**Background**

We sell land and water images to farms, foresters and river authorities, and we build our own field stations. We now buy every image from others. We want a small Earth observation satellite that our own workshop can build, at two a year. It will fly at 700 km as a passenger beside other satellites.

**Goals**

- Take a detailed image at least 40 km wide with 60 m ground pixels, and an overview at least 450 km wide with 300 m pixels.
- Keep the cameras within 5° of straight down.
- Send images down at 8 Mbit/s or more. Store and forward short messages from our field stations.
- Supply at least 200 W when the solar array faces the sun, at any battery voltage, and 100 W through a 35-minute eclipse.
- Work for three years without service.

**Constraints**

- Mass after separation: 160 kg at most.
- The launcher offers a flat face with twelve M8 bolts on a 280 mm circle. Whatever holds the satellite there stays behind.
- Stowed, it may stand 1,800 mm above that face and cover 1,550 x 700 mm, not necessarily centred on the bolt circle. It may hang 260 mm below the face, but only outside a 320 mm circle round the launcher's post.
- Launch load: 6 g in any direction.
- It must leave the launcher at 0.3 m/s or more. The launcher supplies the firing pulses for this.
- On the launcher the satellite is electrically dead and nothing may unfold. One failed switch may neither wake it early nor keep it asleep.
- Before anything unfolds, sunlit outer parts may become 130 K warmer than the body.

# The design

**What has to be large**

Three needs set the size: the array, the means of pointing down, and the joint to the launcher.

The battery may fall to 26 V, so 200 W means 7.7 A. I choose strings of 64 gallium arsenide cells that give 0.55 A each. Sixteen strings give 8.8 A, or 229 W at 26 V, from 2.0 m² of cells. A body that fits over the launcher's bolt circle is about 360 mm square and 1 m high. One of its walls has only 0.36 m², so cells on the body can't do it. I need wings.

For the eclipse, 100 W for 35 minutes is 58 Wh. Twenty-two nickel-cadmium cells of 10 Ah hold 264 Wh, so each orbit takes 22 %. I keep it that shallow because three years means about 16,000 cycles.

**Pointing down without wheels**

Reaction wheels would point far better than 5°, but they draw power and wear for three years. Gravity holds a long body upright for nothing, so I put a mass on a boom and damp the swing with three magnetic torque rods.

With its tape paid out, the boom head weighs about 9 kg. Run out by 6.4 m, it stands about 7.2 m from the rest's mass centre and adds 8.5 kg x 7.2² = 440 kg m². At 700 km that restores about 2.6 x 10⁻⁵ N m per degree. With half the travel it would be less than a third of that.

Telescopic tubes would need at least seven metre-long sections through the middle of the bay, where the wiring runs. I take a beryllium copper tape instead, 78 x 0.127 mm, which lies flat on a drum and curls into a 24 mm tube. With its flat cable it takes 0.36 mm a layer, so a coil between 64 and 85 mm diameter holds 6.8 m: the travel and two dead turns.

The drum and motor ride out with the head, so their mass works too. Two stainless blocks of 3.1 kg make up most of the rest. The gearmotor gives 2 N m. Through 26:92 teeth at 90 %, on a full coil of 42.5 mm radius, that is 150 N. The tape pushes itself out with about 8 N, and the drum only meters it. Nothing holds the coil down, so the motor can't push, and drag in the PTFE die must stay below 8 N. I must measure it.

For launch, two M6 release bolts clamp the head on a turned pedestal with 4 kN each. With the tape on its drum the head weighs about 10 kg, so at 6 g it tips with 10 x 59 x 0.11 = 65 N m; the joint opens at about 8 kN x 18 mm = 144 N m.

**Folding the wings**

Each wing has two panels, 632 x 1,000 mm, with 18 mm honeycomb between 0.5 mm aluminium skins. Folded flat against a wall they would be more compact, but half of the cells or more would be covered. I fold each wing into a V beside the body. All cells then face outward, and even a satellite whose wings jam gets some charge.

All four hinge lines use a 3 mm wire spring of 24 coils, at 6.3 N mm a degree. Allowing 20° for the end coils, a fold has 1.5 N m stowed and 0.63 N m when flat. Viscous dampers slow it, ten times stiffer at the root, so that the fold opens first. A pin with a 6° nose then wedges each hinge against its stop.

A panel 130 K warmer than the body grows 1,000 x 23 x 10⁻⁶ x 130 = 3.0 mm. The lower hinges therefore locate the panels and the upper ones have 3.25 mm of float.

At the top and bottom, one lever with two conical toes holds both wings. The lower toes are locked screws. The upper ones ride on springs of 72 N/mm, which press with 400 N once the supports have given 2.5 mm, and with 620 N on a warm panel. A 60° toe under 400 N resists 400 / tan 30° = 690 N sideways, against about 330 N if one toe carries half of an 11 kg wing at 6 g.

The toes stand 48 mm from the pivot and the locking pin 24 mm, so warm panels load the pin with 2.5 kN when it is fired. At launch the panels are cold, but half of each wing at 6 g can add 330 N to a toe's 400 N. The pin then bears 2.9 kN, just under the pin puller's rating of 3 kN sideways. On firing, a friction coefficient of 0.3 costs 0.75 kN at the lever and about 1 kN in the nose that guides the pin. That leaves little of its 2 kN, so the pin must move further from the pivot, and then needs a firing test under load.

**Leaving the launcher**

A clamp band would spread the load evenly, but it is a precision product of its own. I use a turned ring in a 5° conical seat, held by four M12 release bolts at 35 kN. The seat stays behind; ring and bolt studs fly along. The mass centre lies about 0.52 m above the joint, so 6 g sideways gives 160 x 59 x 0.52 = 4.9 kN m. The joint opens at 140 kN x 44 mm = 6.2 kN m.

Four springs start with 161 N each and push over 30 mm. Together they release 11 J, which gives 160 kg a speed of 0.37 m/s. They stand off-centre, with their thrust 55 mm toward the cameras, where I estimate the mass centre.

The cameras hang on an 8 mm plate beside the launcher's post and pass the seat plate with 26 mm to spare. They are the lowest parts, so nothing enters their view. Lenses of 100 and 20 mm, with fields of 4° and 39°, cover 49 and 496 km. Barrel and detector share one bore in the bench, and a lapped shim sets the focus.

**Building two a year**

No mould pays at this number. Decks, walls and unit cases are milled from solid 6061, open on one side and with generous corner radii. Walls keep a 5 mm skin between ribs that carry an M5 grid for the units. Milled walls are heavier than sandwich panels but need no bonded inserts. Shelves, outriggers and camera hanger are laser-cut plate; rings, pedestal and drum are turned. Hinge lugs, stop blocks and hold-down levers are 7075. The two antenna cones are sintered nylon with foil spirals.

I buy the radios, transmitters, memories, most sensors, lenses and pyrotechnic units. The relay radio has a rod above and a whip below.

The frame and battery go together first, then three equipped walls, outriggers, cameras, shelves, boom, wings and hold-down levers. Each outside lead that enters the body does so by a plug on a wall or deck. The -x wall is the hatch for service. It closes the body last, when every inner plug is mated, and the satellite is then set on its seat. Harness loops cross the folds, and the boom motor is fed along the tape through a slip ring.

Two wake-up loops each run through two separation switches in series. One switch stuck shut wakes nothing; one stuck open leaves the other loop. The firing supply also passes the arming plug and a commanded switch.

**Check against the brief**

Met by calculation: eclipse load, at 22 % discharge; separation speed, 0.37 m/s against 0.3; thermal growth, 3.0 mm in 3.25 mm, if each gap is gauged and its lug spacer fitted to suit. The main joints hold at 6 g; the whole stack still needs a vibration test. The wake-up rule is met by the two loops. The wings stay shut while each pin puller bears 2.9 kN against its rating of 3 kN, which is so close that the pin must move out as above before the vibration test can prove it.

The array gives 229 W at 26 V, and 208 W at the 23.6 V where the bus cuts out. That meets the target with new cells, but 208 W leaves only 4 % for ageing, so their loss in three years must be worked out. If it is more, the bus must cut out at a higher voltage.

Met in size: 1,617 of 1,800 mm above the launcher's face, 233 of 260 mm below it, about 1,375 x 600 of 1,550 x 700 mm in plan, and 180 mm from the post's axis where 160 is the limit. The bolt circle fits.

Images are 49 and 496 km wide (40 and 450 needed), with ground pixels of 49 and 245 m (60 and 300 allowed), if the detectors have 7 µm pixels in lines at least 15 mm long. I must specify both when ordering. The transmitter is rated at 10 Mbit/s against 8, but both radio links need a link budget and a test. The 5° pointing isn't shown: I expect about 2° in roll, but must simulate the swing. Nor is the three-year life, which needs a cycle test of the battery and radiation data for the electronics.

Mass is budgeted at exactly 160 kg, with no margin, and the harness is only estimated. This target stays open until the parts are weighed; any excess must come off the walls' 5 mm skins.

Some weak spots remain open. Both levers must open before either wing can, and all four seat bolts must release. One drive board fires the levers and runs the boom. I must ask the buyer whether to add a second board and second igniters. The levers' springs have only about 0.06 N m left at the end of their swing, about equal to friction, so they arrive on momentum; they must be made stronger. The stiffness of cold harness loops at the hinges is unknown, and must be measured against a fold's 0.63 N m. The wings don't follow the sun, so 229 W is a peak, and the energy balance over an orbit is still to be calculated.

design.py (build123d, millimetres) builds the pieces and their assembly, and ends with product, the parts list, where each made piece names the folder of its shop programs. Its other words: bodies: what moves as one, the first standing still; joins: how the copies of a body hold; joints: a tree, each at 0 in the pose drawn; stops: copies that meet at the end of a range; couples: gears, screws, belts and cables; followers: pushed along until they touch; springs: their two ends; cables: drawn only; order: each copy with the way it comes from, and how far; show: about six seconds of the product at work; stands: false if it is held, hung or bolted down; mounted: what a wall, door or bench holds; yearly: how many are made in a year; spec: the ratings, loads, sizes and flows of such a product; drives: what moves each axis; tools: tool points with their payload; tolerances: datums, sizes and fits that matter, by piece. Part 1 of 5:

FILE: design.py
"""1: a 160 kg Earth observation satellite, stowed on its launcher seat."""

import math

from build123d import *


# Body
Z_BASE, HEIGHT = 400, 1000
Z_TOP, Z_MID = Z_BASE + HEIGHT, Z_BASE + HEIGHT / 2
BODY, DECK, WALL, RAIL = 360, 20, 10, 24  # square bay of decks, rails and walls
BAY = BODY / 2 - WALL
BAY_HEIGHT = HEIGHT - 2 * DECK
RAIL_AT, DOWEL_D, DOWEL_INSET = BAY - RAIL / 2, 3, 7
WALL_SCREW_ROWS, WALL_STAGGER, WALL_SKIN = (-400, -240, -80, 80, 240, 400), 8, 5
LIP, LIP_HEIGHT, LIP_LENGTH, LIP_SCREWS = 12, 16, 280, (-120, -60, 0, 60, 120)  # the walls are screwed to a lip on each deck
GRID_X, GRID_OUTER_X, GRID_PITCH, GRID_SHIFT, RIB = 84, 136, 80, 20, 12  # M5 grid for equipment feet
GRID_ROWS = [GRID_SHIFT + GRID_PITCH * k for k in range(-5, 6)]
PORT_X, PORT_Z, PORT_D, LEAD_PORT_D = 109, 440, 20, 8  # M20 x 1 for connectors, or open as vents; holes for single leads
DECK_PORT, TOP_PORTS = 115, (70, 120)  # connectors in the decks
BOOM_PORT, BOOM_PORT_ANGLES, PEDESTAL_PORT_D = 138, (168, 192), 12  # the boom's motor and firing plugs stand in the open, outside the pedestal's flange
DECK_POCKET, DECK_POCKET_AT, DECK_SKIN = 76, 48, 5
BLANKET, WALL_BLANKET = 2, (304, 930)
DOWEL_TIGHT, DOWEL_SLIP = 3.98, 4.03  # reamed for 4 mm dowels
LIFT_POINTS = [(x, y) for x in (-120, 120) for y in (-60, 60)]

# Wings
ROOT_X, ROOT_Y, LINK = -160, 215, 640
ROOT_SWING, FOLD_SWING = 47, 141
PANEL_GAP, PANEL_BACK, CORE, SKIN = 4, 3, 18, 0.5
PANEL_WIDTH, PANEL_THICK = LINK - 2 * PANEL_GAP, CORE + 2 * SKIN
PANEL_MID = -PANEL_BACK - PANEL_THICK / 2
PANEL_RAIL, STILE_WALL = 14, 1.5
STILE_LENGTH = HEIGHT - 2 * PANEL_RAIL
STILE_PORTS, STILE_PORT_D = (290, 420, 446), 10
STILE_RIVETS = [(-5, 15), (5, 15), (0, 462), (0, -462), (0, -476)]
LANE, CLIP_LIFT = 4, 3.5  # cables on a fold's two edges keep to their own sides of the middle
CELL_W, CELL_H, CELL_THICK, CELL_PITCH_W, CELL_PITCH_H = 34.5, 57.5, 0.3, 38, 62
STRING_COLUMNS, STRING_ROWS, STRINGS, STRING_PITCH = 4, 16, 4, 156.5

# Hinges: the fixed side lies along -x, the moving side along +x, the cells face -y
LUG_LENGTH, LUG_SCREWS, LUG_THICK, FIXED_THICK = 115, (65, 105), 10, 8
LUG_DOWELS, DOWEL_SEAT, LUG_SPACER = (50, 93), 10, 3  # the spacer lets the upper hinge float, for a panel 130 K warmer than the body
LUG_FRONT, HEEL, KNUCKLE, LUG_STEP = -PANEL_BACK - PANEL_THICK, -32, 14, 38
SHAFT_D, SHAFT_SEAT, SHAFT_BELOW, SHAFT_ABOVE, CROSS_PIN_ANGLE = 5.9, 6, 172, 23, 40
BUSH_D, BUSH_FLANGE = 9, 0.75  # the lower bush locates the panel, between its lug and the damper's rotor
LATCH_D, LATCH_LENGTH, LATCH_DROP, LATCH_FLOOR = 5, 16, 3.5, 48
LATCH_NOSE, LATCH_TAPER, LATCH_NOTCH, LATCH_HANDLE = 5.5, math.tan(math.radians(6)), 6, 3
LATCH_SPRING = dict(wire=0.5, outer=4.6, active_coils=14, free_length=27, fitted_length=LATCH_FLOOR - KNUCKLE - LATCH_LENGTH)
LATCH_HANDLE_X, CROSS_PIN_D = LATCH_HANDLE - KNUCKLE - LATCH_LENGTH, 2.5  # where the latch's cross pin stands while the latch rides
SWITCH_D, SWITCH_LENGTH, SWITCH_NOSE, SWITCH_STROKE, SWITCH_EAR = 5, 30, -30, (-0.7, 3.3), (-36, 10, 7)  # the latch switch; x, length and height of its ear
TERMINAL_POST = (5, -29)
STEADIES, STEADY_EYE, STEADY_BORE, STEADY_LENGTH, STEADY_FOOT, STEADY_RIVETS = (-167, 167), 8.8, 6.1, 10, 2, (-3.5, 3.5)  # the shaft's three spans ring at over 100 Hz
ANCHOR_D, ANCHOR_LENGTH, ANCHOR_SCREW, ANCHOR_SEAT = 38, 20, 13, 4
SKIRT_BORE, SKIRT_LENGTH = 34, 12  # the anchor's skirt bears the spring's first coil, and keeps it off the turning arbor
DAMPER_LENGTH, DAMPER_HUB, DAMPER_PIN = 20, 28, 24.5
CAN_D, CAN_LENGTH, CAN_LAP, CAN_SEAM, CAN_SCREW_ANGLES = 42, 133, 11, 28, (135, 225)
ARBOR_DISC, ARBOR_LENGTH = 12, 114
DRIVE_SPRING = dict(wire=3, radius=14, turns=24, pitch=3.8, bend=6, leg=8, preload=FOLD_SWING + 120)  # stowed 1.5 N m at 630 MPa, flat 0.63 N m

# Hold-downs, measured from the outer face of each deck
STUD_AT, STUD_COLLAR, STUD_CUP = 628, 8, 7
TOE_ANGLE, TOE_TIP, TOE_THREAD, TOE_SCREW = 60, 1.5, 12, 33
TOE_CONE = math.tan(math.radians(TOE_ANGLE / 2))
Z_TOE = STUD_COLLAR - STUD_CUP / 2 / TOE_CONE
TOE_SPRING = dict(wire=3.5, outer=18, active_coils=6, free_length=41.6, fitted_length=33.5)  # once hinges and brackets have given 2.5: 400 N, and 620 N at most on a panel 130 K warmer than the body
TOE_FLOAT, TOE_FLOOR, TOE_COLLAR, TOE_BORE, TOE_PLUG, TOE_SLEEVE_D = (-4, 1.5), 2.5, 3, 7, (20, 6), 24  # the upper toes float
PIVOT_X, PIVOT_Z, LOCK_ARM, LEVER_THICK, LEVER_SWING = 185, 18, 24, 12, 90
Z_LEVER_TOP = PIVOT_Z + LEVER_THICK / 2
Z_TOE_SPRING = Z_LEVER_TOP + TOE_FLOOR - TOE_FLOAT[0] + TOE_COLLAR
Z_TOE_PLUG = Z_TOE_SPRING + TOE_SPRING["fitted_length"]
EAR_IN, EAR_OUT, LEVER_SIDE = 22, 34, 2
LEVER_STOP = (PIVOT_X - LEVER_THICK / 2 - 3, PIVOT_Z + 16)
HOLD_SCREWS = [(x, y) for x in (148, 163) for y in (-11, 11)]
LEVER_SPRING = dict(wire=1.4, radius=6.5, turns=9, pitch=1.6, bend=2.8, leg=4, preload=LEVER_SWING + 35)  # 0.21 N m against 0.06 of friction
PULLER_NOSE, PULLER_REACH, PULLER_STROKE, PULLER_LENGTH, PULLER_PIN, LOCK_HOLE = 12, 9, 10, 45, 5.96, 6.1  # a fired pin stands 1 inside its nose
Z_PULLER = PIVOT_Z - (LOCK_HOLE - PULLER_PIN) / 2  # the toes hold the lever against this pin
PULLER_FORCE = 2000

# Boom
BOOM_X, BOOM_D, BOOM_WALL, BOOM_TRAVEL = 48, 24, 0.3, 6400
HEAD_X, Z_HEAD, HEAD_PLATE, Z_DRUM = 7, 1502, 12, 1800
Z_CHEEK = Z_HEAD + HEAD_PLATE
PEDESTAL_D, PEDESTAL_FLANGE, PEDESTAL_BOLTS, PEDESTAL_CROWN = 140, 8, 100, 30
GUIDE_CIRCLE, GUIDE_ANGLES, GUIDE_D, GUIDE_SHANK = 51, (45, 225), 14, 10
BOOM_LOCK, BOOM_LOCK_CIRCLE, BOOM_LOCK_ANGLES = dict(d=6, case=14, length=27, roof=12, thread=10), 43, (135, 315)  # each clamps with 4 kN
CHEEK_WIDTH, CHEEK_IN, CHEEK = 100, 48, 5
CHEEK_OUT = CHEEK_IN + CHEEK
WEIGHT_LENGTH, WEIGHT_THICK, WEIGHT_HEIGHT, WEIGHT_SLOPE = 110, 35, 100, 50
WEIGHT_Y, WEIGHT_SCREW_X, CHEEK_SCREW_X, CHEEK_SCREW_Z = CHEEK_OUT + WEIGHT_THICK / 2, 30, 42, (14, 100)
WEIGHT_DOWELS, WEIGHT_DOWEL_ZONE, CHEEK_DOWEL_ZONE = [(-42, 48), (42, 48)], 0.05, 0.03
Z_DIE, DIE_BAR, DIE_D, Z_PLOY = 1561, 18, 31, 1549
DRUM_D, DRUM_HALF, DRUM_BORE, DRUM_SCREWS, DRUM_FLANGE, COIL_D = 64, 41.5, 52, 29, 88, 85  # the coil holds the travel and two dead turns, at 0.36 a layer of tape and cable
TAPE_WIDTH, TAPE_TABS = 78, 3  # tabs on its edges interlock in the die and close the tube
TAPE_GUIDE, TAPE_GUIDE_D = (50, 1766), 14
DRUM_WEB, SLIP_RING, SLIP_RING_D, LEAD_Y = 8, 39, 33, 22
MODULE, WHEEL_TEETH, PINION_TEETH, WHEEL_FACE, BACKLASH = 1, 92, 26, 5.5, 0.1
PINION_HUB, PINION_FACE, Y_PINION = 6, 6.5, 35
Z_MOTOR, Y_MOTOR, MOTOR_SCREW, BLOCK_SCREW = Z_DRUM - MODULE * (WHEEL_TEETH + PINION_TEETH) / 2, 27, 10, 20
CAP_THICK, CAP_LOBES, CAP_SLOT, SPACER = 5, 17, 2.2, CHEEK_IN - DRUM_HALF
CAP_SCREW_ANGLES, CHEEK_VENT = (60, 120), (-21, -49)
CORE_D, CORE_BORE, CORE_ENDS, BEARING_SEAT = 12.01, 12.05, (-CHEEK_OUT - CAP_THICK - 7, CHEEK_OUT + 11), 20.99  # k5 and M7 for 6801 bearings
CORE_COLLAR, CORE_THREAD, CORE_RELIEF, CORE_WASHER = 14.6, 12, (CHEEK_OUT - 1, CHEEK_OUT + 2), 2.5  # a nut clamps the far cheek, its spacer and its bearing on the collar with 5 kN
Z_HEAD_BOX, HEAD_BOX, HEAD_BOX_LID, HEAD_BOX_SCREWS, HEAD_BOX_VENTS = 1673, (57, 75, 15), 5, (38, 44), (-11, 11)
Z_HEAD_PORT, HEAD_PORT_D, END_SWITCH = 1690, 12, (41, 1700)
END_SWITCH_NOSE = 32  # its face stands 1.7 from the tape, and 2.6 once the coil has run down

# Top shelves and what stands on them
SHELF, SHELF_SCREWS = 5, [(x, 160) for x in (-60, 30, 120)]
Z_SHELF = Z_TOP + SHELF
SHELF_STRUT, LONG_STRUT, SHORT_STRUT = (20, 12), ((136, 1080), (240, 470)), ((50, 1200), (50, 365))  # x, z on the wall and x, y under the shelf, whose first mode they lift to about 100 Hz
BUMPER_D, BUMPER_HUB, BUMPER_THICK, BUMPER_SQUEEZE, ANTENNA_STUD, ANTENNA_SOCKET = 44, 36, 12, 0.5, 18, 9
DOMES, DOME_R, DOME_WALL, DOME_SKIRT, DOME_FOOT = [(-28, -262), (118, -305)], 72, 1, 28, 15
DOME_FLANGE, DOME_SCREW_CIRCLE, DOME_PORT, MAGNETOMETER_SCREWS = 8, 26, 38, (100, 44)
COVER_LENGTH, COVER_WIDTH, COVER_STUDS = 58, 30, (-20, -11)
ZENITH_SENSOR, ZENITH_FLANGE, ZENITH_SCREW = (182, -397), 17, 22
SUN_SENSOR, SUN_WINDOW, SUN_WINDOW_PITCH, SUN_SCREW, SUN_TURN = (54, 72, 33), (19, 21), (22, 24), 10, 45
SUN_FRONT, SUN_APERTURE, SUN_CELL = 6, 9, 10
PLINTH_AT, PLINTH, PLINTH_SENSOR, PLINTH_SCREWS = (141, 248), (60, 54, 65), (0, 9), [(-23, -20), (-23, 20), (23, -20)]
STAND_AT, STAND = (240, 427), 15
ARMING_PLUG, CHECKOUT_AT, CHECKOUT_SCREW = (192, 240), (256, 552), 14
ROD_D, ROD_LENGTH, WHIP_LENGTH, MAST_HEIGHT = 12, 134, 300, 64
INSULATOR_D, INSULATOR_LENGTH, INSULATOR_SOCKET = 20, 38, 15
FEED_TAIL, FEED_STUD = 14, 16
FOOT_FACE, FOOT_SCREWS, FOOT_SOCKET, ROD_SLANT = (11, 23), (-24, 16), 14, 45
TOP_FOOT, WHIP_FOOT = (-23, 200), (60, 232)

# Outriggers, cones and cameras
OUTRIGGER, OUTRIGGER_PAD, OUTRIGGER_SCREWS = 10, 5, [(x, 160) for x in (40, 85, 128)]
Z_OUTRIGGER = Z_BASE - OUTRIGGER_PAD - OUTRIGGER
Z_OUTRIGGER_TOP = Z_OUTRIGGER + OUTRIGGER
OUTRIGGER_STRUT, OUTRIGGER_BAR = ((136, 680), (256, 416)), (20, 20)  # x, z on the wall and x, y on the outrigger, whose first mode it lifts from 37 to 110 Hz
CONE_AT, CONE_TOP, CONE_TIP, CONE_LENGTH, CONE_WALL = (296, 442), 194, 70, 290, 3
CONE_VENT, CONE_LEAD = (32, -80), (78, 240)  # depth and angle; radius and angle
HUB, HUB_SCREWS, GROUND_PLANE, RIM_SCREWS = 9, 18, 3, 91
Z_CONE = Z_OUTRIGGER - HUB - GROUND_PLANE
SPIRAL_LEAD, SPIRAL_WIDTH, SPIRAL_START = 290, 75, {-1: -140, 1: -25}
FEED_BOARD, FEED_SCREW, FEED_BOSS, FEED_PAD = (50, 28), 19, 9, 10
HORIZON_AT, HORIZON_SCREWS = (150, 290), 43
HANGER, HANGER_SCREWS = 8, (-140, -116, 116, 140)
BOX_X, BOX_DEPTH, BOX_HALF, BOX_Z, BOX_HEIGHT = BODY / 2 + HANGER, 90, 220, 3, 132
COVER, COVER_BEND, BULKHEAD, COVER_SCREW_X, BULKHEAD_SCREWS = 1.5, 8, 10, 12, (-40, 40)
CAMERA_COVER = dict(depth=BOX_DEPTH, half=BOX_HEIGHT / 2, thick=COVER, bend=COVER_BEND, screw_hole=3.4)
CAMERA_BLANKET = dict(depth=BOX_DEPTH + BLANKET, half=BOX_HEIGHT / 2 + BLANKET, thick=BLANKET, bend=COVER_BEND + COVER, screw_hole=8)
Z_BENCH, BENCH, BENCH_SCREWS, CAMERA_X, CAMERA_Y, CAMERA_SCREWS = 78, 10, (-150, -50, 50, 150), 45, 110, 32
BARREL, BARREL_FLANGE, LENS_PORT, CAMERA_PORT = 70, 6, 52, (178, 108)
CAMERA_PILOT, CAMERA_DOWEL, FOCUS_SHIM = 42, (-32, 0), 2
STRUT, Z_STRUT = 12, 150
HANGER_RIB_Y, HANGER_RIB_SCREWS = 146, (175, 245, 315)

# Separation system
Z_SEAT, SEAT_PLATE, SEAT_HEIGHT, COLLAR = 258, 25, 88, 26
Z_SPLIT = Z_SEAT + SEAT_HEIGHT
SEAT_D, SEAT_BORE, COLLAR_BORE, COLLAR_TAPER, SEAT_SCREW_CIRCLE, LAUNCHER_CIRCLE = 250, 164, 224, 5, 113, 280
SEAT_WASHER, SEAT_COUNTERBORE, SEAT_DOWEL_CIRCLE = 2.5, 15, 105  # eight M12 of grade A4-80 at 35 kN: no gap up to 12 g sideways, and 115 MPa under a washer
COLLAR_FLARE = round(COLLAR / 2 * math.tan(math.radians(COLLAR_TAPER)), 2)
RING_BORE, RING_FLANGE, RING_BOLTS, RING_SWITCH, RING_SWITCH_ANGLES = 172, 12, 124, 119, (60, 120)
SEAT_LOCK, LOCK_CIRCLE, LOCK_ANGLES = dict(d=12, case=22, length=45, roof=20, thread=22), 99, (45, 135, 225, 315)
LOCK_STROKE, LOCK_HEXAGON, LOCK_LEAD, KEEPER, KEEPER_DEPTH = 6, 8, 7, 16, 24
SEAT_KEY, KEY_SEAT = (-LOCK_CIRCLE, 0), 10
SEAT_SOCKET = (140, 165)  # radius and angle; like the locks' leads, it lies midway between two of the launcher's bolts
PUSHER_CIRCLE, PUSHER_STROKE, PUSHER_COLLAR, PUSHER_ROOF = 102, 30, 5, 8
PUSHER_ANGLES = (18, 83)  # to each side of +x: their thrust passes through the stowed centre of mass at x = 55
PUSHER_SPRING = dict(wire=2.5, outer=22, active_coils=10, free_length=80, fitted_length=SEAT_HEIGHT - PUSHER_ROOF - PUSHER_STROKE - PUSHER_COLLAR)

# Equipment in the bay
BATTERY_CELL, BATTERY_ROW, BATTERY_Y, TERMINAL_Y, TERMINAL_H = (23, 76, 105), 11, 38.5, 27, 6
END_PLATE, TIE_Y, TIE_Z, TIE_LENGTH, BATTERY_SCREW_Y, TRAY = 15, 84, (25, 80), 310, 65, 6
BATTERY_X, ROW_SHIM = -9, 4
END_PLATE_X = (BATTERY_ROW * BATTERY_CELL[0] + ROW_SHIM + END_PLATE) / 2
CELL_COLUMNS = [BATTERY_CELL[0] * (k - (BATTERY_ROW - 1) / 2) - ROW_SHIM / 2 for k in range(BATTERY_ROW)]
BATTERY_COVER, BATTERY_WALL, BATTERY_ROOF, BATTERY_COVER_SCREW, BATTERY_SOCKET = (166, 26), 5, 6, 76, 55
CELL_STRIP, STRIP_GAP, THERMISTOR_CELL = (246, 8, 3), 2, 7  # each strip is squeezed by a third, and holds its row down with about 400 N
Z_LOOM = 600  # leads from below cross over the battery at this height
CASE, CASE_WALL, CASE_FLOOR, CASE_BOSS, LID, LID_SCREWS = (152, 150, 50), 5, 6, 5, 5, (140, 138)
BOARD, BOARD_THICK, BOARD_SCREWS = 112, 1.6, 100
GAP_PAD, GAP_PAD_AT = (50, 30), (-2, 16)  # under the charge board's switch and diodes: 1.1 K/W to the case
SOCKETS, PLUG_D, PLUG_HEIGHT, PLUG_NECK, ELBOW = [(-35, 0), (35, 0), (0, 45)], 26, 26, 12, (24, 17)
HEADERS = {"Charge board": [(-35, 20), (35, 20), (0, -42)], "Power board": [(-44, 22), (44, 26), (44, -12)],
           "Computer board": [(-35, 22), (35, -17), (35, 22)], "Drive board": [(-44, 12), (35, 24), (-35, -24)]}  # each board's three headers
TORQUER_D, TORQUER_LENGTH, TORQUER_LIFT, TORQUER_OFFSET, CLAMP_FOOT = 25, 260, 17, 25, 8

# ISO metric threads and ISO 4762 heads: pitch, clearance hole, head diameter, key
METRIC = {3: (0.5, 3.4, 5.5, 2.5), 4: (0.7, 4.5, 7, 3), 5: (0.8, 5.5, 8.5, 4), 6: (1, 6.6, 10, 5), 8: (1.25, 9, 13, 6), 10: (1.5, 11, 16, 8), 12: (1.75, 13.5, 18, 10)}
UP, DOWN = (0, 0, 1), (0, 0, -1)
ON_BASE = (Align.CENTER, Align.CENTER, Align.MIN)
FLIP = Rot(180, 0, 0)


def polar(radius, angle):
    return radius * math.cos(math.radians(angle)), radius * math.sin(math.radians(angle))


def circle_of(radius, count, start=0):
    return [polar(radius, start + 360 * k / count) for k in range(count)]


def corners(width, height):
    return [(x * width / 2, y * height / 2) for x in (-1, 1) for y in (-1, 1)]


def at_z(points, z):
    return [(x, y, z) for x, y in points]


def both_sides(points):
    return [(x, side * y) for side in (-1, 1) for x, y in points]


# Each wing's frames: the body's side of the root, the inner panel, its side of the fold, the outer panel.
def wing_frames(side):
    root = Pos(0, 0, Z_MID) * (FLIP if side > 0 else Location()) * Pos(ROOT_X, -ROOT_Y) * Rot(0, 0, -90)
    inner = root * Rot(0, 0, ROOT_SWING)
    fold = inner * Pos(LINK, 0)
    return root, inner, fold, fold * Rot(0, 0, FOLD_SWING)


def world(frame, *point):
    return tuple(round(v, 3) for v in (frame * Pos(*point)).position)


def plan(frame, x, y):
    return world(frame, x, y, 0)[:2]


ROOT_LUG_SCREWS = both_sides([plan(wing_frames(1)[0], -x, PANEL_MID) for x in LUG_SCREWS])
ROOT_LUG_DOWELS = both_sides([plan(wing_frames(1)[0], -x, PANEL_MID) for x in LUG_DOWELS])
STUD_X, STUD_Y = plan(wing_frames(1)[3], STUD_AT, PANEL_MID)
INNER_BUMPER = {side: plan(wing_frames(side)[1], 217, BUMPER_D / 2 - PANEL_BACK) for side in (-1, 1)}
OUTER_BUMPER = {side: plan(wing_frames(side)[3], along, BUMPER_D / 2 - PANEL_BACK) for side, along in ((-1, 415), (1, 372))}
RAILS = corners(2 * RAIL_AT, 2 * RAIL_AT)
RAIL_DOWELS = corners(2 * (RAIL_AT - DOWEL_INSET), 2 * (RAIL_AT - DOWEL_INSET))
END_PLATE_FEET, BATTERY_COVER_SCREWS = (corners(2 * END_PLATE_X, 2 * y) for y in (BATTERY_SCREW_Y, BATTERY_COVER_SCREW))
BATTERY_SCREWS = [(BATTERY_X + x, y) for x, y in END_PLATE_FEET]
WALL_SCREWS = [(side * RAIL_AT, z - side * WALL_STAGGER) for side in (-1, 1) for z in WALL_SCREW_ROWS] + both_sides([(x, (BAY_HEIGHT - LIP_HEIGHT) / 2) for x in LIP_SCREWS])
STRUT_FEET = [(side * x, z - Z_MID) for side in (-1, 1) for (x, z), _ in (LONG_STRUT, SHORT_STRUT, OUTRIGGER_STRUT)]
BOOM_PORTS = [polar(BOOM_PORT, a) for a in BOOM_PORT_ANGLES]
CAP_SCREWS = both_sides([polar(CAP_LOBES, a) for a in CAP_SCREW_ANGLES])
SUN_FEET = circle_of(SUN_SCREW, 2, SUN_TURN)
RING_SWITCHES = both_sides([polar(RING_SWITCH, a) for a in RING_SWITCH_ANGLES])
UNIT_FEET = corners(2 * GRID_X, GRID_PITCH)
GUIDES = [polar(GUIDE_CIRCLE, a) for a in GUIDE_ANGLES]
BOOM_LOCKS = [polar(BOOM_LOCK_CIRCLE, a) for a in BOOM_LOCK_ANGLES]
SEAT_LOCKS = [polar(LOCK_CIRCLE, a) for a in LOCK_ANGLES]
SEAT_SCREWS = [polar(SEAT_SCREW_CIRCLE, a + turn) for a in LOCK_ANGLES for turn in (-15, 15)]
PUSHERS = both_sides([polar(PUSHER_CIRCLE, a) for a in PUSHER_ANGLES])
SUN_CELLS = corners(*[pitch - SUN_CELL for pitch in SUN_WINDOW_PITCH])  # each covers the inner quarter of its bore
WEIGHT_SCREWS = [(x, z) for x in (-CHEEK_SCREW_X, CHEEK_SCREW_X) for z in CHEEK_SCREW_Z]
FOOT_PORT = FOOT_FACE[0] - FOOT_FACE[1]


# Features, used inside a BuildPart
def holes(points, d, depth, way=DOWN):
    with Locations(*[Plane(p, z_dir=way) for p in points]):
        Cylinder(d / 2, depth, align=ON_BASE, mode=Mode.SUBTRACT)


def tapped(points, d, depth, way=DOWN):
    """Blind threads, with the tap drill three pitches deeper."""
    pitch = METRIC[d][0]
    holes(points, d, depth, way)
    holes(points, round(d - pitch, 1), depth + 3 * pitch, way)


def counterbored(points, d, thick, way=DOWN, depth=None):
    holes(points, METRIC[d][1], thick, way)
    holes(points, math.ceil(METRIC[d][2] + 0.5), depth or d + 0.5, way)


def drilled(point, d, depth, way):
    """A hole that ends in the drill's point."""
    holes([point], d, depth, way)
    with Locations(Plane(point, z_dir=way).offset(depth)):
        Cone(d / 2, 0, 0.3 * d, align=ON_BASE, mode=Mode.SUBTRACT)


def countersunk(point, d, depth, mouth, slope):
    holes([point], d, depth)
    with Locations(Plane(point, z_dir=DOWN)):
        Cone(mouth / 2, d / 2, (mouth - d) / 2 / slope, align=ON_BASE, mode=Mode.SUBTRACT)


def turned(profile):
    """A half section of (radius, z) points, revolved about z."""
    with BuildSketch(Plane.XZ) as section:
        Polygon(*profile, align=None)
    revolve(section.sketch, Axis.Z)


def prism(outline, z0, z1, radius=0, mode=Mode.ADD, plane=Plane.XY):
    with BuildSketch(plane.offset(z0)) as sketch:
        Polygon(*outline, align=None)
        if radius:
            fillet(sketch.vertices(), radius)
    extrude(sketch.sketch, z1 - z0, dir=plane.z_dir, mode=mode)


def slabs(centres, width, height, z0, z1, radius=0, mode=Mode.ADD):
    with BuildSketch(Plane.XY.offset(z0)) as sketch:
        with Locations(*centres):
            RectangleRounded(width, height, radius) if radius else Rectangle(width, height)
    extrude(sketch.sketch, z1 - z0, mode=mode)


def pockets(centres, width, height, z0, z1, radius=0):
    slabs(centres, width, height, z0, z1, radius, Mode.SUBTRACT)


def discs(centres, d, z0, z1):
    with Locations(*at_z(centres, z0)):
        Cylinder(d / 2, z1 - z0, align=ON_BASE)


def near(vertices, *points):
    return [min(vertices, key=lambda v: math.hypot(v.X - x, v.Y - y)) for x, y in points]


O = [(0, 0)]


# Frame
def deck():
    """What both decks have; the outside face is z = 0."""
    slabs(O, BODY, BODY, 0, DECK, WALL)
    slabs(circle_of(BAY - LIP / 2, 2), LIP, LIP_LENGTH, DECK, DECK + LIP_HEIGHT)
    slabs(circle_of(BAY - LIP / 2, 2, 90), LIP_LENGTH, LIP, DECK, DECK + LIP_HEIGHT)
    pockets(corners(2 * DECK_POCKET_AT, 2 * DECK_POCKET_AT), DECK_POCKET, DECK_POCKET, DECK_SKIN, DECK, 12)
    for s in (-1, 1):
        holes([(s * BAY, v, DECK + LIP_HEIGHT / 2) for v in LIP_SCREWS], 5, LIP, (-s, 0, 0))
        holes([(v, s * BAY, DECK + LIP_HEIGHT / 2) for v in LIP_SCREWS], 5, LIP, (0, -s, 0))
    counterbored(at_z(RAILS, 0), 8, DECK, UP)
    holes(at_z(RAIL_DOWELS, DECK), DOWEL_D, 6)
    tapped(at_z(ROOT_LUG_SCREWS, 0), 4, 13, UP)
    holes(at_z(ROOT_LUG_DOWELS, 0), DOWEL_TIGHT, DOWEL_SEAT + 2, UP)
    tapped(at_z(HOLD_SCREWS, 0), 5, 12, UP)


def make_base_deck():
    with BuildPart() as part:
        deck()
        holes(at_z(circle_of(RING_BOLTS, 12, 15), DECK), 8, DECK)
        holes(at_z(both_sides([(DECK_PORT, DECK_PORT)]), DECK), PORT_D, DECK)
        holes(at_z(RING_SWITCHES, DECK), 14, DECK)
        counterbored(at_z(BATTERY_SCREWS, 0), 6, DECK, UP)
        tapped(at_z(both_sides(OUTRIGGER_SCREWS), 0), 6, 12, UP)
        tapped([(BODY / 2, y, DECK / 2) for y in HANGER_SCREWS], 6, 14, (-1, 0, 0))
    return part.part


def make_top_deck():
    with BuildPart() as part:
        deck()
        holes(at_z(circle_of(PEDESTAL_BOLTS, 4), DECK), 6, DECK)
        holes(at_z(LIFT_POINTS, DECK), 8, DECK)
        holes(at_z(both_sides([(x, DECK_PORT) for x in TOP_PORTS]), DECK), PORT_D, DECK)
        holes(at_z(BOOM_PORTS, DECK), PORT_D, DECK)
        tapped(at_z(both_sides(SHELF_SCREWS), 0), 5, 12, UP)
    return part.part


def make_corner_rail():
    half = BAY_HEIGHT / 2
    with BuildPart() as part:
        Box(RAIL, RAIL, BAY_HEIGHT)
        for z, way in ((half, DOWN), (-half, UP)):
            tapped([(0, 0, z)], 8, 21, way)
            holes([(-DOWEL_INSET, -DOWEL_INSET, z)], DOWEL_D, 8, way)
        tapped([(RAIL / 2, 0, z + WALL_STAGGER) for z in WALL_SCREW_ROWS], 5, 12, (-1, 0, 0))
        tapped([(0, RAIL / 2, z - WALL_STAGGER) for z in WALL_SCREW_ROWS], 5, 12, (0, -1, 0))
    return part.part


def make_wall():
    """Ribbed inside, flat outside."""
    with BuildPart() as part:
        slabs(O, 2 * BAY, BAY_HEIGHT - 0.6, -WALL, 0)
        for x, width, rows in ((GRID_X / 2, GRID_X - RIB, GRID_ROWS), (PORT_X, GRID_OUTER_X - GRID_X - RIB - 2, GRID_ROWS[1:])):
            pockets([(s * x, z - GRID_PITCH / 2) for s in (-1, 1) for z in rows], width, GRID_PITCH - RIB, WALL_SKIN - WALL, 0, 10)
        holes([(s * x, z, 0) for s in (-1, 1) for x in (GRID_X, GRID_OUTER_X) for z in GRID_ROWS if (x, z) not in STRUT_FEET], 5, WALL)
        holes(at_z(WALL_SCREWS + STRUT_FEET, 0), 5.5, WALL)
        holes(at_z(corners(2 * PORT_X, 2 * PORT_Z), 0), PORT_D, WALL)
    return part.part


def make_wall_blanket():
    """Ten layers of aluminised film under white glass cloth, cut as one quilt, whose edges are then taped"""
    with BuildPart() as part:
        with BuildSketch():
            RectangleRounded(*WALL_BLANKET, 10)
            with Locations(*corners(2 * PORT_X, 2 * PORT_Z)):
                Circle(PLUG_D / 2 + 3, mode=Mode.SUBTRACT)
            with Locations(*STRUT_FEET):
                Circle(SHELF_STRUT[0] + 6, mode=Mode.SUBTRACT)
        extrude(amount=BLANKET)
    return part.part


def make_grommet(hole, thick, wall):
    r = hole / 2
    with BuildPart() as part:
        turned([(r - wall, -thick), (r, -thick), (r, 0), (r + 3, 0), (r + 3, 1.5), (r - wall, 1.5)])
    return part.part


# Solar panels
def make_panel_rail():
    with BuildPart() as part:
        Box(PANEL_WIDTH, CORE, PANEL_RAIL)
        holes([(s * (LINK / 2 - x), 0, PANEL_RAIL / 2) for s in (-1, 1) for x in LUG_SCREWS], 4, PANEL_RAIL)
        holes([(s * (LINK / 2 - x), 0, PANEL_RAIL / 2) for s in (-1, 1) for x in LUG_DOWELS], DOWEL_TIGHT, PANEL_RAIL)
        holes([(STUD_AT - LINK / 2, 0, PANEL_RAIL / 2)], 6, PANEL_RAIL)
    return part.part


def make_panel_stile():
    with BuildPart() as part:
        slabs(O, CORE, CORE, -STILE_LENGTH / 2, STILE_LENGTH / 2)
        pockets(O, CORE - 2 * STILE_WALL, CORE - 2 * STILE_WALL, -STILE_LENGTH / 2, STILE_LENGTH / 2)
        holes([(CORE / 2, 0, s * z) for s in (-1, 1) for z in STILE_PORTS], STILE_PORT_D, STILE_WALL, (-1, 0, 0))
        holes([(CORE / 2, y, z) for y, z in STILE_RIVETS + [(y, z) for y in STEADY_RIVETS for z in STEADIES]], 2.5, STILE_WALL, (-1, 0, 0))
    return part.part


def make_panel_skin():
    with BuildPart() as part:
        slabs(O, PANEL_WIDTH, HEIGHT, 0, SKIN)
    return part.part


def make_honeycomb():
    with BuildPart() as part:
        Box(PANEL_WIDTH - 2 * CORE, CORE, STILE_LENGTH)
    return part.part


def make_cell_string():
    """The current runs up, down, down and up its four columns, so that the two loops cancel and both ends lie on the lower edge; the links are drawn as plain bars"""
    columns = [CELL_PITCH_W * (k - (STRING_COLUMNS - 1) / 2) for k in range(STRING_COLUMNS)]
    rows = [CELL_PITCH_H * (k - (STRING_ROWS - 1) / 2) for k in range(STRING_ROWS)]
    with BuildPart() as part:
        with BuildSketch():
            with Locations(*[(x, y) for x in columns for y in rows]):
                Rectangle(CELL_W, CELL_H)
            with Locations(*[(x, 0) for x in columns]):  # interconnects
                Rectangle(1, rows[-1] - rows[0])
            with Locations((0, rows[0]), (0, rows[-1])):  # bus bars
                Rectangle(columns[-1] - columns[0], 1)
        extrude(amount=CELL_THICK)
    return part.part


def make_wire_clip():
    with BuildPart() as part:
        prism([(0, -3.5), (5, -3.5), (6.5, -2), (6.5, 2), (5, 3.5), (0, 3.5)], -3, 3)
        holes([(CLIP_LIFT, 0, 3)], 4, 6)
    return part.part


def make_rivet(grip):
    """As set, with its blind head behind the stile's wall."""
    with BuildPart() as part:
        turned([(0, -grip - 2.5), (1.2, -grip - 2.5), (1.7, -grip - 1), (1.7, -grip), (1.2, -grip), (1.2, 0), (2.5, 0), (1.5, 0.8), (0, 1)])
    return part.part


# Hinges
def make_moving_lug():
    half, flank = LUG_THICK / 2, LATCH_D / 2 - 0.04
    mouth, floor = LATCH_DROP - KNUCKLE - LATCH_NOSE, LATCH_NOTCH - KNUCKLE
    with BuildPart() as part:
        with BuildSketch() as outline:
            Polygon((0, HEEL), (14, HEEL), (30, LUG_FRONT), (LUG_LENGTH, LUG_FRONT), (LUG_LENGTH, -PANEL_BACK), (0, -PANEL_BACK), align=None)
            Circle(KNUCKLE)
            fillet(near(outline.vertices(), (0, -KNUCKLE), (KNUCKLE, -PANEL_BACK), (30, LUG_FRONT)), 2.5)
            # The latch notch: one flank has the nose's taper, the other is clear of it
            Polygon((mouth, -flank - 0.25), (floor, -flank - 0.25), (floor, flank - (floor - mouth) * LATCH_TAPER), (mouth, flank), align=None, mode=Mode.SUBTRACT)
            fillet(near(outline.vertices(), (floor, -flank), (floor, flank)), 1.6)
        extrude(amount=half, both=True)
        for z in (-half, half - 1):  # the knuckle runs clear of the other panel
            pockets([(LUG_STEP - 40, 0)], 80, 80, z, z + 1)
        holes([(0, 0, half)], SHAFT_SEAT, LUG_THICK)
        holes([(x, PANEL_MID, half) for x in LUG_SCREWS], 4.5, LUG_THICK)
        holes([(x, PANEL_MID, half) for x in LUG_DOWELS], DOWEL_SLIP, LUG_THICK)
        holes([(*polar(KNUCKLE, CROSS_PIN_ANGLE), 0)], 2.5, 2 * KNUCKLE, (*polar(-1, CROSS_PIN_ANGLE), 0))
    return part.part


def make_fixed_lug():
    half, (ear, length, height) = FIXED_THICK / 2, SWITCH_EAR
    back, front = ear - length / 2, ear + length / 2
    with BuildPart() as part:
        with BuildSketch() as outline:
            Polygon((-LUG_LENGTH, LUG_FRONT), (-30, LUG_FRONT), (-2, -38), (14, -38), (14, -PANEL_BACK), (-LUG_LENGTH, -PANEL_BACK), align=None)
            Circle(ANCHOR_D / 2)
            fillet(near(outline.vertices(), (-30, LUG_FRONT), (-2, -38), (14, -38), (14, -13), (-ANCHOR_D / 2, -PANEL_BACK)), 6)
            Polygon((back, PANEL_MID), (front, PANEL_MID), (front, height), (back, height), align=None)
            fillet(near(outline.vertices(), (back, -PANEL_BACK), (front, -PANEL_BACK)), 2.1)
        extrude(amount=half, both=True)
        holes([(0, 0, half)], BUSH_D, FIXED_THICK)
        holes([(-x, PANEL_MID, half) for x in LUG_SCREWS], 4.5, FIXED_THICK)
        holes([(-x, PANEL_MID, half) for x in LUG_DOWELS], DOWEL_SLIP, FIXED_THICK)
        holes(at_z(circle_of(ANCHOR_SCREW, 2, 90), half), 3, FIXED_THICK)
        holes([(*TERMINAL_POST, half)], 8, FIXED_THICK)
        holes([(back - 2, 0, 0)], SWITCH_D, length + 4, (1, 0, 0))
        holes([(ear, height, 0)], 3, height - 1.5, (0, -1, 0))
    return part.part


def make_stop_block():
    face = -KNUCKLE - 0.5
    with BuildPart() as part:
        with BuildSketch() as outline:
            Polygon((-LUG_LENGTH, LUG_FRONT), (-30, LUG_FRONT), (-14, HEEL), (0, HEEL), (0, -17), (face, -17), (face, 6), (-52, 6), (-60, -PANEL_BACK), (-LUG_LENGTH, -PANEL_BACK), align=None)
            fillet(near(outline.vertices(), (-30, LUG_FRONT), (face, -17), (-60, -PANEL_BACK)), 4.5)
        extrude(amount=LUG_THICK / 2, both=True)
        holes([(-x, PANEL_MID, LUG_THICK / 2) for x in LUG_SCREWS], 4.5, LUG_THICK)
        holes([(-x, PANEL_MID, LUG_THICK / 2) for x in LUG_DOWELS], DOWEL_SLIP, LUG_THICK)
        pockets([(LATCH_HANDLE_X + LATCH_DROP / 2, 0)], LATCH_DROP + 5.5, 3.2, -LUG_THICK / 2, LUG_THICK / 2, 1.55)  # for the latch's handle
        holes([(face, 0, 0)], LATCH_D, LATCH_FLOOR + face, (-1, 0, 0))
    return part.part


def make_lug_spacer():
    with BuildPart() as part:
        slabs([(-(LUG_LENGTH + LUG_STEP) / 2, PANEL_MID)], LUG_LENGTH - LUG_STEP, PANEL_THICK, 0, LUG_SPACER)
        holes([(-x, PANEL_MID, LUG_SPACER) for x in LUG_SCREWS + LUG_DOWELS], 4.5, LUG_SPACER)
    return part.part


def make_hinge_bush():
    r = BUSH_D / 2 + 0.02
    with BuildPart() as part:
        turned([(SHAFT_SEAT / 2, -BUSH_FLANGE), (6.5, -BUSH_FLANGE), (6.5, 0), (r, 0), (r, FIXED_THICK - 0.5), (r - 0.3, FIXED_THICK), (SHAFT_SEAT / 2, FIXED_THICK)])
    return part.part


def make_hinge_shaft():
    """Cross-pinned to lug, damper and arbor."""
    damper = LUG_THICK + FIXED_THICK
    arbor = damper + DAMPER_LENGTH + ANCHOR_LENGTH + spring_length(**DRIVE_SPRING)
    with BuildPart() as part:
        discs(O, SHAFT_D, -SHAFT_BELOW, HEIGHT + SHAFT_ABOVE)
        chamfer(part.edges().filter_by(GeomType.CIRCLE), 0.5)
        holes([(SHAFT_D / 2, 0, -z) for z in (LUG_THICK / 2, damper + DAMPER_PIN, arbor + ARBOR_DISC / 2)], 2.5, SHAFT_D, (-1, 0, 0))
    return part.part


def make_shaft_steady():
    """An eye on the hinge line, bonded and riveted to the stile of the panel that the shaft turns with. The shaft only slides in it, with the heat"""
    face = PANEL_GAP - STEADY_FOOT
    with BuildPart() as part:
        with BuildSketch() as outline:
            Polygon((face, LUG_FRONT + 2), (PANEL_GAP, LUG_FRONT + 2), (PANEL_GAP, 0), (face, 0), align=None)
            Circle(STEADY_EYE / 2)
            fillet(near(outline.vertices(), (face, -4), (PANEL_GAP, -2)), 1.6)
        extrude(amount=STEADY_LENGTH / 2, both=True)
        holes([(0, 0, STEADY_LENGTH / 2)], STEADY_BORE, STEADY_LENGTH)
        holes([(face, PANEL_MID + y, 0) for y in STEADY_RIVETS], 2.5, STEADY_FOOT, (1, 0, 0))
    return part.part


def make_latch_pin():
    """Its 6 degree nose wedges the lug against the stop. A cross pin in its tail draws it back by hand."""
    r = LATCH_D / 2 - 0.04
    tip = r - (LATCH_NOSE - 0.3) * LATCH_TAPER
    with BuildPart() as part:
        turned([(0, 0), (r - 0.3, 0), (r, 0.3), (r, LATCH_LENGTH - LATCH_NOSE), (tip, LATCH_LENGTH - 0.3), (tip - 0.3, LATCH_LENGTH), (0, LATCH_LENGTH)])
        holes([(r, 0, LATCH_HANDLE)], 2.5, 2 * r, (-1, 0, 0))
    return part.part


def make_latch_switch():
    """The latch's cross pin holds its plunger in, and lets it trip only in the last 0.5 of the latch's drop; a set screw holds the barrel where it does so"""
    r, floor = SWITCH_D / 2 - 0.03, SWITCH_STROKE[0] - SWITCH_STROKE[1] - 5
    with BuildPart() as part:
        turned([(0, -SWITCH_LENGTH), (r, -SWITCH_LENGTH), (r, 0), (1.28, 0), (1.28, -3), (1.8, -3), (1.8, floor), (0, floor)])
    return part.part


def make_switch_plunger():
    collar, tip = -3 - SWITCH_STROKE[1], LATCH_HANDLE_X - CROSS_PIN_D / 2 - SWITCH_NOSE
    with BuildPart() as part:
        turned([(0, collar - 2), (1.77, collar - 2), (1.77, collar), (1.25, collar), (1.25, tip), (0, tip)])
    return part.part


def make_coil_spring(wire, outer, fitted_length, **_):
    with BuildPart() as part:
        discs(O, outer, 0, fitted_length)
        holes([(0, 0, 0)], outer - 2 * wire, fitted_length, UP)
    return part.part


def spring_length(turns, pitch, bend, **_):
    return turns * pitch + 2 * bend


def make_torsion_spring(wire, radius, turns, pitch, bend, leg, hand=1, **_):
    """Coils about z, drawn as a plain ring; each end turns into a leg along the axis."""
    top = spring_length(turns, pitch, bend)
    with BuildPart() as part:
        discs(O, 2 * radius + wire, bend - wire / 2, top - bend + wire / 2)
        holes([(0, 0, 0)], 2 * radius - wire, top, UP)
        for z, way in ((0, 1), (top, -1)):
            y = -way * hand * bend
            with BuildLine() as path:
                Line((radius, y, z - way * leg), (radius, y, z))
                TangentArc((radius, y, z), (radius, 0, z + way * bend), tangent=(0, 0, way))
            with BuildSketch(Plane((radius, y, z - way * leg))):
                Circle(wire / 2 - 0.01)
            sweep(path=path.line)
    return part.part


def make_damper():
    with BuildPart() as part:
        turned([(5.05, 0), (ANCHOR_D / 2, 0), (ANCHOR_D / 2, DAMPER_LENGTH), (5.05, DAMPER_LENGTH)])
        holes(at_z(circle_of(ANCHOR_SCREW, 2, 90), DAMPER_LENGTH), 3.4, DAMPER_LENGTH)
    return part.part


def make_damper_rotor():
    bore, neck = SHAFT_SEAT / 2, DAMPER_LENGTH + 0.5
    with BuildPart() as part:
        turned([(bore, 0.2), (5, 0.2), (5, neck), (8, neck), (8, DAMPER_HUB), (bore, DAMPER_HUB)])
        holes([(8, 0, DAMPER_PIN)], 2.5, 16, (-1, 0, 0))
    return part.part

def make_spring_anchor():
    r, leg, recess = ANCHOR_D / 2, DRIVE_SPRING, DAMPER_HUB - DAMPER_LENGTH + 1
    bore, rim = SKIRT_BORE / 2, ANCHOR_LENGTH + SKIRT_LENGTH
    with BuildPart() as part:
        turned([(9, 0), (r, 0), (r, rim - 0.5), (r - 0.5, rim), (bore + 0.5, rim), (bore, rim - 0.5), (bore, ANCHOR_LENGTH), (3.5, ANCHOR_LENGTH), (3.5, recess), (9, recess)])
        counterbored(at_z(circle_of(ANCHOR_SCREW, 2, 90), ANCHOR_LENGTH), 3, ANCHOR_LENGTH, depth=ANCHOR_LENGTH - ANCHOR_SEAT)
        holes(at_z(both_sides([(leg["radius"], leg["bend"])]), ANCHOR_LENGTH), leg["wire"] + 0.1, 10)  # for either hand of spring
        for angle in CAN_SCREW_ANGLES:
            tapped([(*polar(r, angle), ANCHOR_LENGTH - CAN_LAP / 2)], 3, 6, (*polar(-1, angle), 0))
    return part.part


def make_spring_arbor():
    """One hole for the spring's leg at each root and fold, near and far; the others take the pin spanner that winds it."""
    leg = DRIVE_SPRING
    radius, lean = math.hypot(leg["radius"], leg["bend"]), math.degrees(math.atan2(leg["bend"], leg["radius"]))
    with BuildPart() as part:
        turned([(SHAFT_SEAT / 2, 0), (18, 0), (18, ARBOR_DISC), (10.5, ARBOR_DISC), (10.5, ARBOR_LENGTH - 1), (9.5, ARBOR_LENGTH), (5, ARBOR_LENGTH), (5, 30), (SHAFT_SEAT / 2, 30)])
        holes(at_z(both_sides([polar(radius, swing + CROSS_PIN_ANGLE - lean) for swing in (ROOT_SWING, FOLD_SWING)]), 0), leg["wire"] + 0.1, ARBOR_DISC, UP)
        for s in (-1, 1):
            drilled((s * 18, 0, ARBOR_DISC / 2), 4, 4, (-s, 0, 0))
        holes([(14, 0, ARBOR_DISC / 2)], 2.5, 28, (-1, 0, 0))
    return part.part


def make_drive_can():
    r, bore = CAN_D / 2, ANCHOR_D / 2 + 0.05
    with BuildPart() as part:
        turned([(bore, 0), (r, 0), (r, CAN_SEAM), (r - 0.5, CAN_SEAM), (r - 0.5, CAN_SEAM + 2), (r, CAN_SEAM + 2), (r, CAN_LENGTH - 2), (r - 2, CAN_LENGTH), (0, CAN_LENGTH), (0, CAN_LENGTH - 3), (bore, CAN_LENGTH - 3)])
        for angle in CAN_SCREW_ANGLES:
            holes([(*polar(r, angle), CAN_LAP / 2)], 3.4, 3, (*polar(-1, angle), 0))
    return part.part


# Hold-downs
def make_toe_stud():
    with BuildPart() as part:
        turned([(0, -10), (2.4, -10), (3, -9.4), (3, -2), (2.3, -2), (2.3, 0), (7, 0), (7, STUD_COLLAR), (0, STUD_COLLAR)])
        pockets(circle_of(9, 2), 6, 16, STUD_COLLAR - 4.5, STUD_COLLAR)  # spanner flats
        countersunk((0, 0, STUD_COLLAR), 2.5, 6.5, STUD_CUP, TOE_CONE)  # the cup for the lever's toe
    return part.part


def toe_point(r):
    """The half section of a toe's cone, whose apex is the origin."""
    return [(0, round(TOE_TIP / TOE_CONE, 2)), *[(radius, round(radius / TOE_CONE, 2)) for radius in (TOE_TIP, r)]]


def make_toe_screw():
    """The lower toes are rigid, like the lower hinges. Each is run up to its cup and locked."""
    r, top = TOE_THREAD / 2, TOE_SCREW + 6
    with BuildPart() as part:
        turned([*toe_point(r), (r, TOE_SCREW), (4.5, TOE_SCREW), (4.5, top), (0, top)])
        pockets(circle_of(5.5, 2), 4, 10, TOE_SCREW + 1, top)  # spanner flats
    return part.part


def make_toe_plunger():
    """The upper toes ride on springs as the panels grow, like the upper hinges."""
    r, collar = TOE_BORE / 2 - 0.04, TOE_SPRING["outer"] / 2
    seat, top = round(Z_TOE_SPRING - Z_TOE, 2), round(Z_TOE_PLUG - TOE_FLOAT[1] - Z_TOE, 2)
    with BuildPart() as part:
        turned([*toe_point(r), (r, seat - TOE_COLLAR), (collar, seat - TOE_COLLAR), (collar, seat), (5, seat), (5, top - 1), (4, top), (0, top)])
    return part.part


def make_toe_sleeve():
    """Screwed into the lever up to its shoulder."""
    (plug, length), nose, r = TOE_PLUG, TOE_THREAD / 2, TOE_SLEEVE_D / 2
    bore, room, top = TOE_BORE / 2, (plug - 1) / 2, Z_TOE_PLUG + length + 1 - Z_LEVER_TOP
    with BuildPart() as part:
        turned([(bore, -LEVER_THICK), (nose - 1, -LEVER_THICK), (nose, 1 - LEVER_THICK), (nose, -3), (nose - 1.2, -3), (nose - 1.2, 0), (r, 0), (r, top), (room, top), (room, TOE_FLOOR), (bore, TOE_FLOOR)])
        holes([(0, 0, top)], plug, length + 4)  # M20 x 1
        holes([(0, 0, top)], 2 * room, length + 10)
        for s in (-1, 1):
            holes([(s * r, 0, 12)], 3, r - room + 0.5, (-s, 0, 0))
    return part.part


def make_toe_plug():
    """It sets the spring's force."""
    d, length = TOE_PLUG
    with BuildPart() as part:
        discs(O, d, 0, length)
        with BuildSketch(Plane.XY.offset(length)):
            RegularPolygon(4, 6, major_radius=False)
        extrude(amount=-4, mode=Mode.SUBTRACT)
    return part.part


def make_hold_down_bracket():
    front, ear_back, spring = PIVOT_X + LOCK_ARM + 10, 169, LEVER_SPRING
    with BuildPart() as part:
        prism([(140, -EAR_OUT), (front, -EAR_OUT), (front, EAR_OUT), (140, EAR_OUT)], 0, 6)
        for end, top in ((front, PIVOT_Z + 11), (PIVOT_X + 16, LEVER_STOP[1] + 7)):  # the toes swing past the step
            slabs(both_sides([((ear_back + end) / 2, (EAR_IN + EAR_OUT) / 2)]), end - ear_back, EAR_OUT - EAR_IN, 6, top)
        holes(at_z(HOLD_SCREWS, 6), 5.5, 6)
        holes([(PIVOT_X, -EAR_OUT, PIVOT_Z)], 6, 2 * EAR_OUT, (0, 1, 0))
        for s in (-1, 1):
            holes([(LEVER_STOP[0], s * EAR_OUT, LEVER_STOP[1])], 6, EAR_OUT - EAR_IN, (0, -s, 0))
        holes([(PIVOT_X + LOCK_ARM, -EAR_OUT, Z_PULLER)], 12, EAR_OUT - EAR_IN, (0, 1, 0))
        holes([(PIVOT_X + spring["radius"], EAR_OUT, PIVOT_Z + spring["bend"])], spring["wire"] + 0.3, EAR_OUT - EAR_IN, (0, -1, 0))
    return part.part


def make_hold_down_lever():
    half, side, spring = LEVER_THICK / 2, 0.2 - EAR_IN, LEVER_SPRING
    reach, span = STUD_X - PIVOT_X, STUD_Y + 12
    with BuildPart() as part:
        with BuildSketch() as outline:
            Polygon((-half, side), (reach - 11, side), (reach - 11, -span), (reach + 11, -span), (reach + 11, span), (reach - 11, span), (reach - 11, LEVER_SIDE), (-half, LEVER_SIDE), align=None)
            fillet([v for v in outline.vertices() if abs(v.Y) > span - 1], 5)
            fillet(near(outline.vertices(), (reach - 11, side), (reach - 11, LEVER_SIDE)), 2.1)
        extrude(amount=half, both=True)
        holes(at_z(both_sides([(reach, STUD_Y)]), half), TOE_THREAD, LEVER_THICK)
        holes([(0, side, 0)], 6.1, LEVER_SIDE - side, (0, 1, 0))
        holes([(LOCK_ARM, side, 0)], LOCK_HOLE, 12, (0, 1, 0))
        pockets([(spring["radius"], LEVER_SIDE)], 4.2, 14, -half, spring["wire"] / 2 - spring["bend"], 2.05)  # seat of the spring's leg
    return part.part


def make_spring_sleeve():
    with BuildPart() as part:
        turned([(3.1, 0), (5, 0), (5, EAR_IN - LEVER_SIDE - 0.1), (3.1, EAR_IN - LEVER_SIDE - 0.1)])
    return part.part


def make_puller_case():
    """Pyrotechnic pin puller with an M12 nose; its pin points to -z."""
    with BuildPart() as part:
        turned([(3.02, -PULLER_NOSE), (6, -PULLER_NOSE), (6, 0), (11, 0), (11, 32), (7, 34), (7, PULLER_LENGTH), (0, PULLER_LENGTH), (0, 18 + PULLER_STROKE), (6.1, 18 + PULLER_STROKE), (6.1, 12), (3.02, 12)])
    return part.part


def make_puller_pin():
    tip = -PULLER_NOSE - PULLER_REACH
    with BuildPart() as part:
        turned([(0, tip), (2.5, tip), (PULLER_PIN / 2, tip + 0.5), (PULLER_PIN / 2, 12), (6.05, 12), (6.05, 18), (0, 18)])
    return part.part


def make_bumper():
    r = BUMPER_HUB / 2
    with BuildPart() as part:
        turned([(4, 0), (r - 0.5, 0), (r, 0.5), (r, BUMPER_THICK - 0.5), (r - 0.5, BUMPER_THICK), (4, BUMPER_THICK)])
    return part.part


def make_bumper_tyre():
    """The stowed panel's upper rail squeezes it, which takes up the play of the hinges."""
    with BuildPart() as part:
        discs(O, BUMPER_D + 2 * BUMPER_SQUEEZE, 0, BUMPER_THICK)
        holes([(0, 0, BUMPER_THICK)], BUMPER_HUB, BUMPER_THICK)
    return part.part


# Pyrotechnic lock bolts. The origin lies in the joint that they clamp; a collet, which is not drawn, grips the stud's tail until the piston is fired
def make_lock(d, case, length, roof, **_):
    bore, chamber, end = 0.3 * d, case / 2 - 3, -roof - length
    with BuildPart() as part:
        turned([(bore, -0.5), (d / 2, -0.5), (d / 2, -roof), (case / 2, -roof), (case / 2, end), (0, end), (0, -roof - 10 - LOCK_STROKE), (chamber, -roof - 10 - LOCK_STROKE), (chamber, -roof - 4), (bore, -roof - 4)])
        with BuildSketch(Plane.XY.offset(end)):
            RegularPolygon(d / 2 + 1, 6, major_radius=False)
        extrude(amount=-LOCK_HEXAGON)
    return part.part


def make_lock_stud(d, roof, thread, **_):
    tail = 0.3 * d - 0.04
    with BuildPart() as part:
        turned([(0, -roof / 2), (tail - 1, -roof / 2), (tail, -3), (tail, 0), (d / 2, 0), (d / 2, thread - 1), (d / 2 - 1, thread), (0, thread)])
    return part.part


def make_lock_piston(d, case, roof, **_):
    nose, r = 0.3 * d - 0.04, case / 2 - 3.04
    with BuildPart() as part:
        turned([(0, -roof - 10), (r, -roof - 10), (r, -roof - 4), (nose, -roof - 4), (nose, -roof / 2 - 0.5), (0, -roof / 2 - 0.5)])
    return part.part


# Boom: drum and tape ride out with the head, which is the tip mass
def make_pedestal():
    r, top = PEDESTAL_D / 2, Z_HEAD - Z_TOP
    with BuildPart() as part:
        turned([(r - 6, 0), (PEDESTAL_BOLTS + 9, 0), (PEDESTAL_BOLTS + 9, PEDESTAL_FLANGE), (r, PEDESTAL_FLANGE), (r, top - 1), (r - 1, top), (14, top), (14, top - PEDESTAL_CROWN), (r - 6, top - PEDESTAL_CROWN)])
        holes(at_z(circle_of(PEDESTAL_BOLTS, 4), PEDESTAL_FLANGE), 6.6, PEDESTAL_FLANGE)
        holes(at_z(GUIDES, top), GUIDE_D, PEDESTAL_CROWN)
        holes([(BOOM_X, 0, top)], 10, PEDESTAL_CROWN)
        holes(at_z(BOOM_LOCKS, top - PEDESTAL_CROWN), METRIC[BOOM_LOCK["d"]][1], PEDESTAL_CROWN, UP)
        holes(at_z(BOOM_LOCKS, top - PEDESTAL_CROWN), BOOM_LOCK["case"] + 2, PEDESTAL_CROWN - BOOM_LOCK["roof"], UP)
        for angle in BOOM_LOCK_ANGLES:
            holes([(*polar(r, angle), top - KEEPER_DEPTH)], 6, r - BOOM_LOCK_CIRCLE - 6, (*polar(-1, angle), 0))
        for angle in BOOM_PORT_ANGLES:  # the leads pass here before their plugs are pinned
            holes([(*polar(r, angle), ELBOW[1])], PEDESTAL_PORT_D, 6.5, (*polar(-1, angle), 0))
    return part.part


def make_root_plug():
    r = BOOM_D / 2 - BOOM_WALL - 0.05
    with BuildPart() as part:
        turned([(2.5, -16), (4.1, -16), (5, -15.1), (5, -3), (3.9, -3), (3.9, 0), (r, 0), (r, 44), (r - 1, 45), (4, 45), (4, 12), (2.5, 12)])
        holes([(r, 0, 35)], 6, 2 * r, (-1, 0, 0))  # for a tommy bar, and the lead's way to the tape
    return part.part


def make_head_plate():
    with BuildPart() as part:
        slabs([(HEAD_X, 0)], WEIGHT_LENGTH + 22, 2 * (CHEEK_OUT + WEIGHT_THICK) + 6, 0, HEAD_PLATE, 5)
        holes([(BOOM_X, 0, HEAD_PLATE)], BOOM_D + 3, HEAD_PLATE)
        holes(at_z(GUIDES, HEAD_PLATE), GUIDE_SHANK, HEAD_PLATE)
        holes(at_z(BOOM_LOCKS, HEAD_PLATE), BOOM_LOCK["d"], HEAD_PLATE)
        counterbored([(HEAD_X + x, y, 0) for x, y in corners(2 * WEIGHT_SCREW_X, 2 * WEIGHT_Y)], 6, HEAD_PLATE, UP)
    return part.part


def make_guide_pin():
    """A short land over a taper, so that the head can't cock as it lifts."""
    r, shank, top = GUIDE_D / 2 - 0.12, GUIDE_SHANK / 2 + 0.02, HEAD_PLATE - 0.5
    with BuildPart() as part:
        turned([(0, -24), (r - 1.7, -24), (r, -4), (r, 0), (shank, 0), (shank, top - 1), (shank - 0.3, top), (0, top)])
        tapped([(0, 0, top)], 5, 10)
    return part.part


def make_tip_weight():
    half, rise = WEIGHT_THICK / 2, WEIGHT_THICK / 2 * math.tan(math.radians(WEIGHT_SLOPE))
    with BuildPart() as part:
        prism([(-half, 0), (half, 0), (half, WEIGHT_HEIGHT - rise), (-half, WEIGHT_HEIGHT + rise)], -WEIGHT_LENGTH / 2, WEIGHT_LENGTH / 2, plane=Plane.YZ)
        tapped(at_z(circle_of(WEIGHT_SCREW_X, 2), 0), 6, 12, UP)
        tapped([(x, -half, z) for x, z in WEIGHT_SCREWS], 5, 9, (0, 1, 0))
        holes([(x, -half, z) for x, z in WEIGHT_DOWELS], DOWEL_TIGHT, 9, (0, 1, 0))
        for s in (-1, 1):
            tapped([(s * WEIGHT_LENGTH / 2, 0, Z_DIE + DIE_BAR / 2 - Z_CHEEK)], 5, 9, (-s, 0, 0))
    return part.part
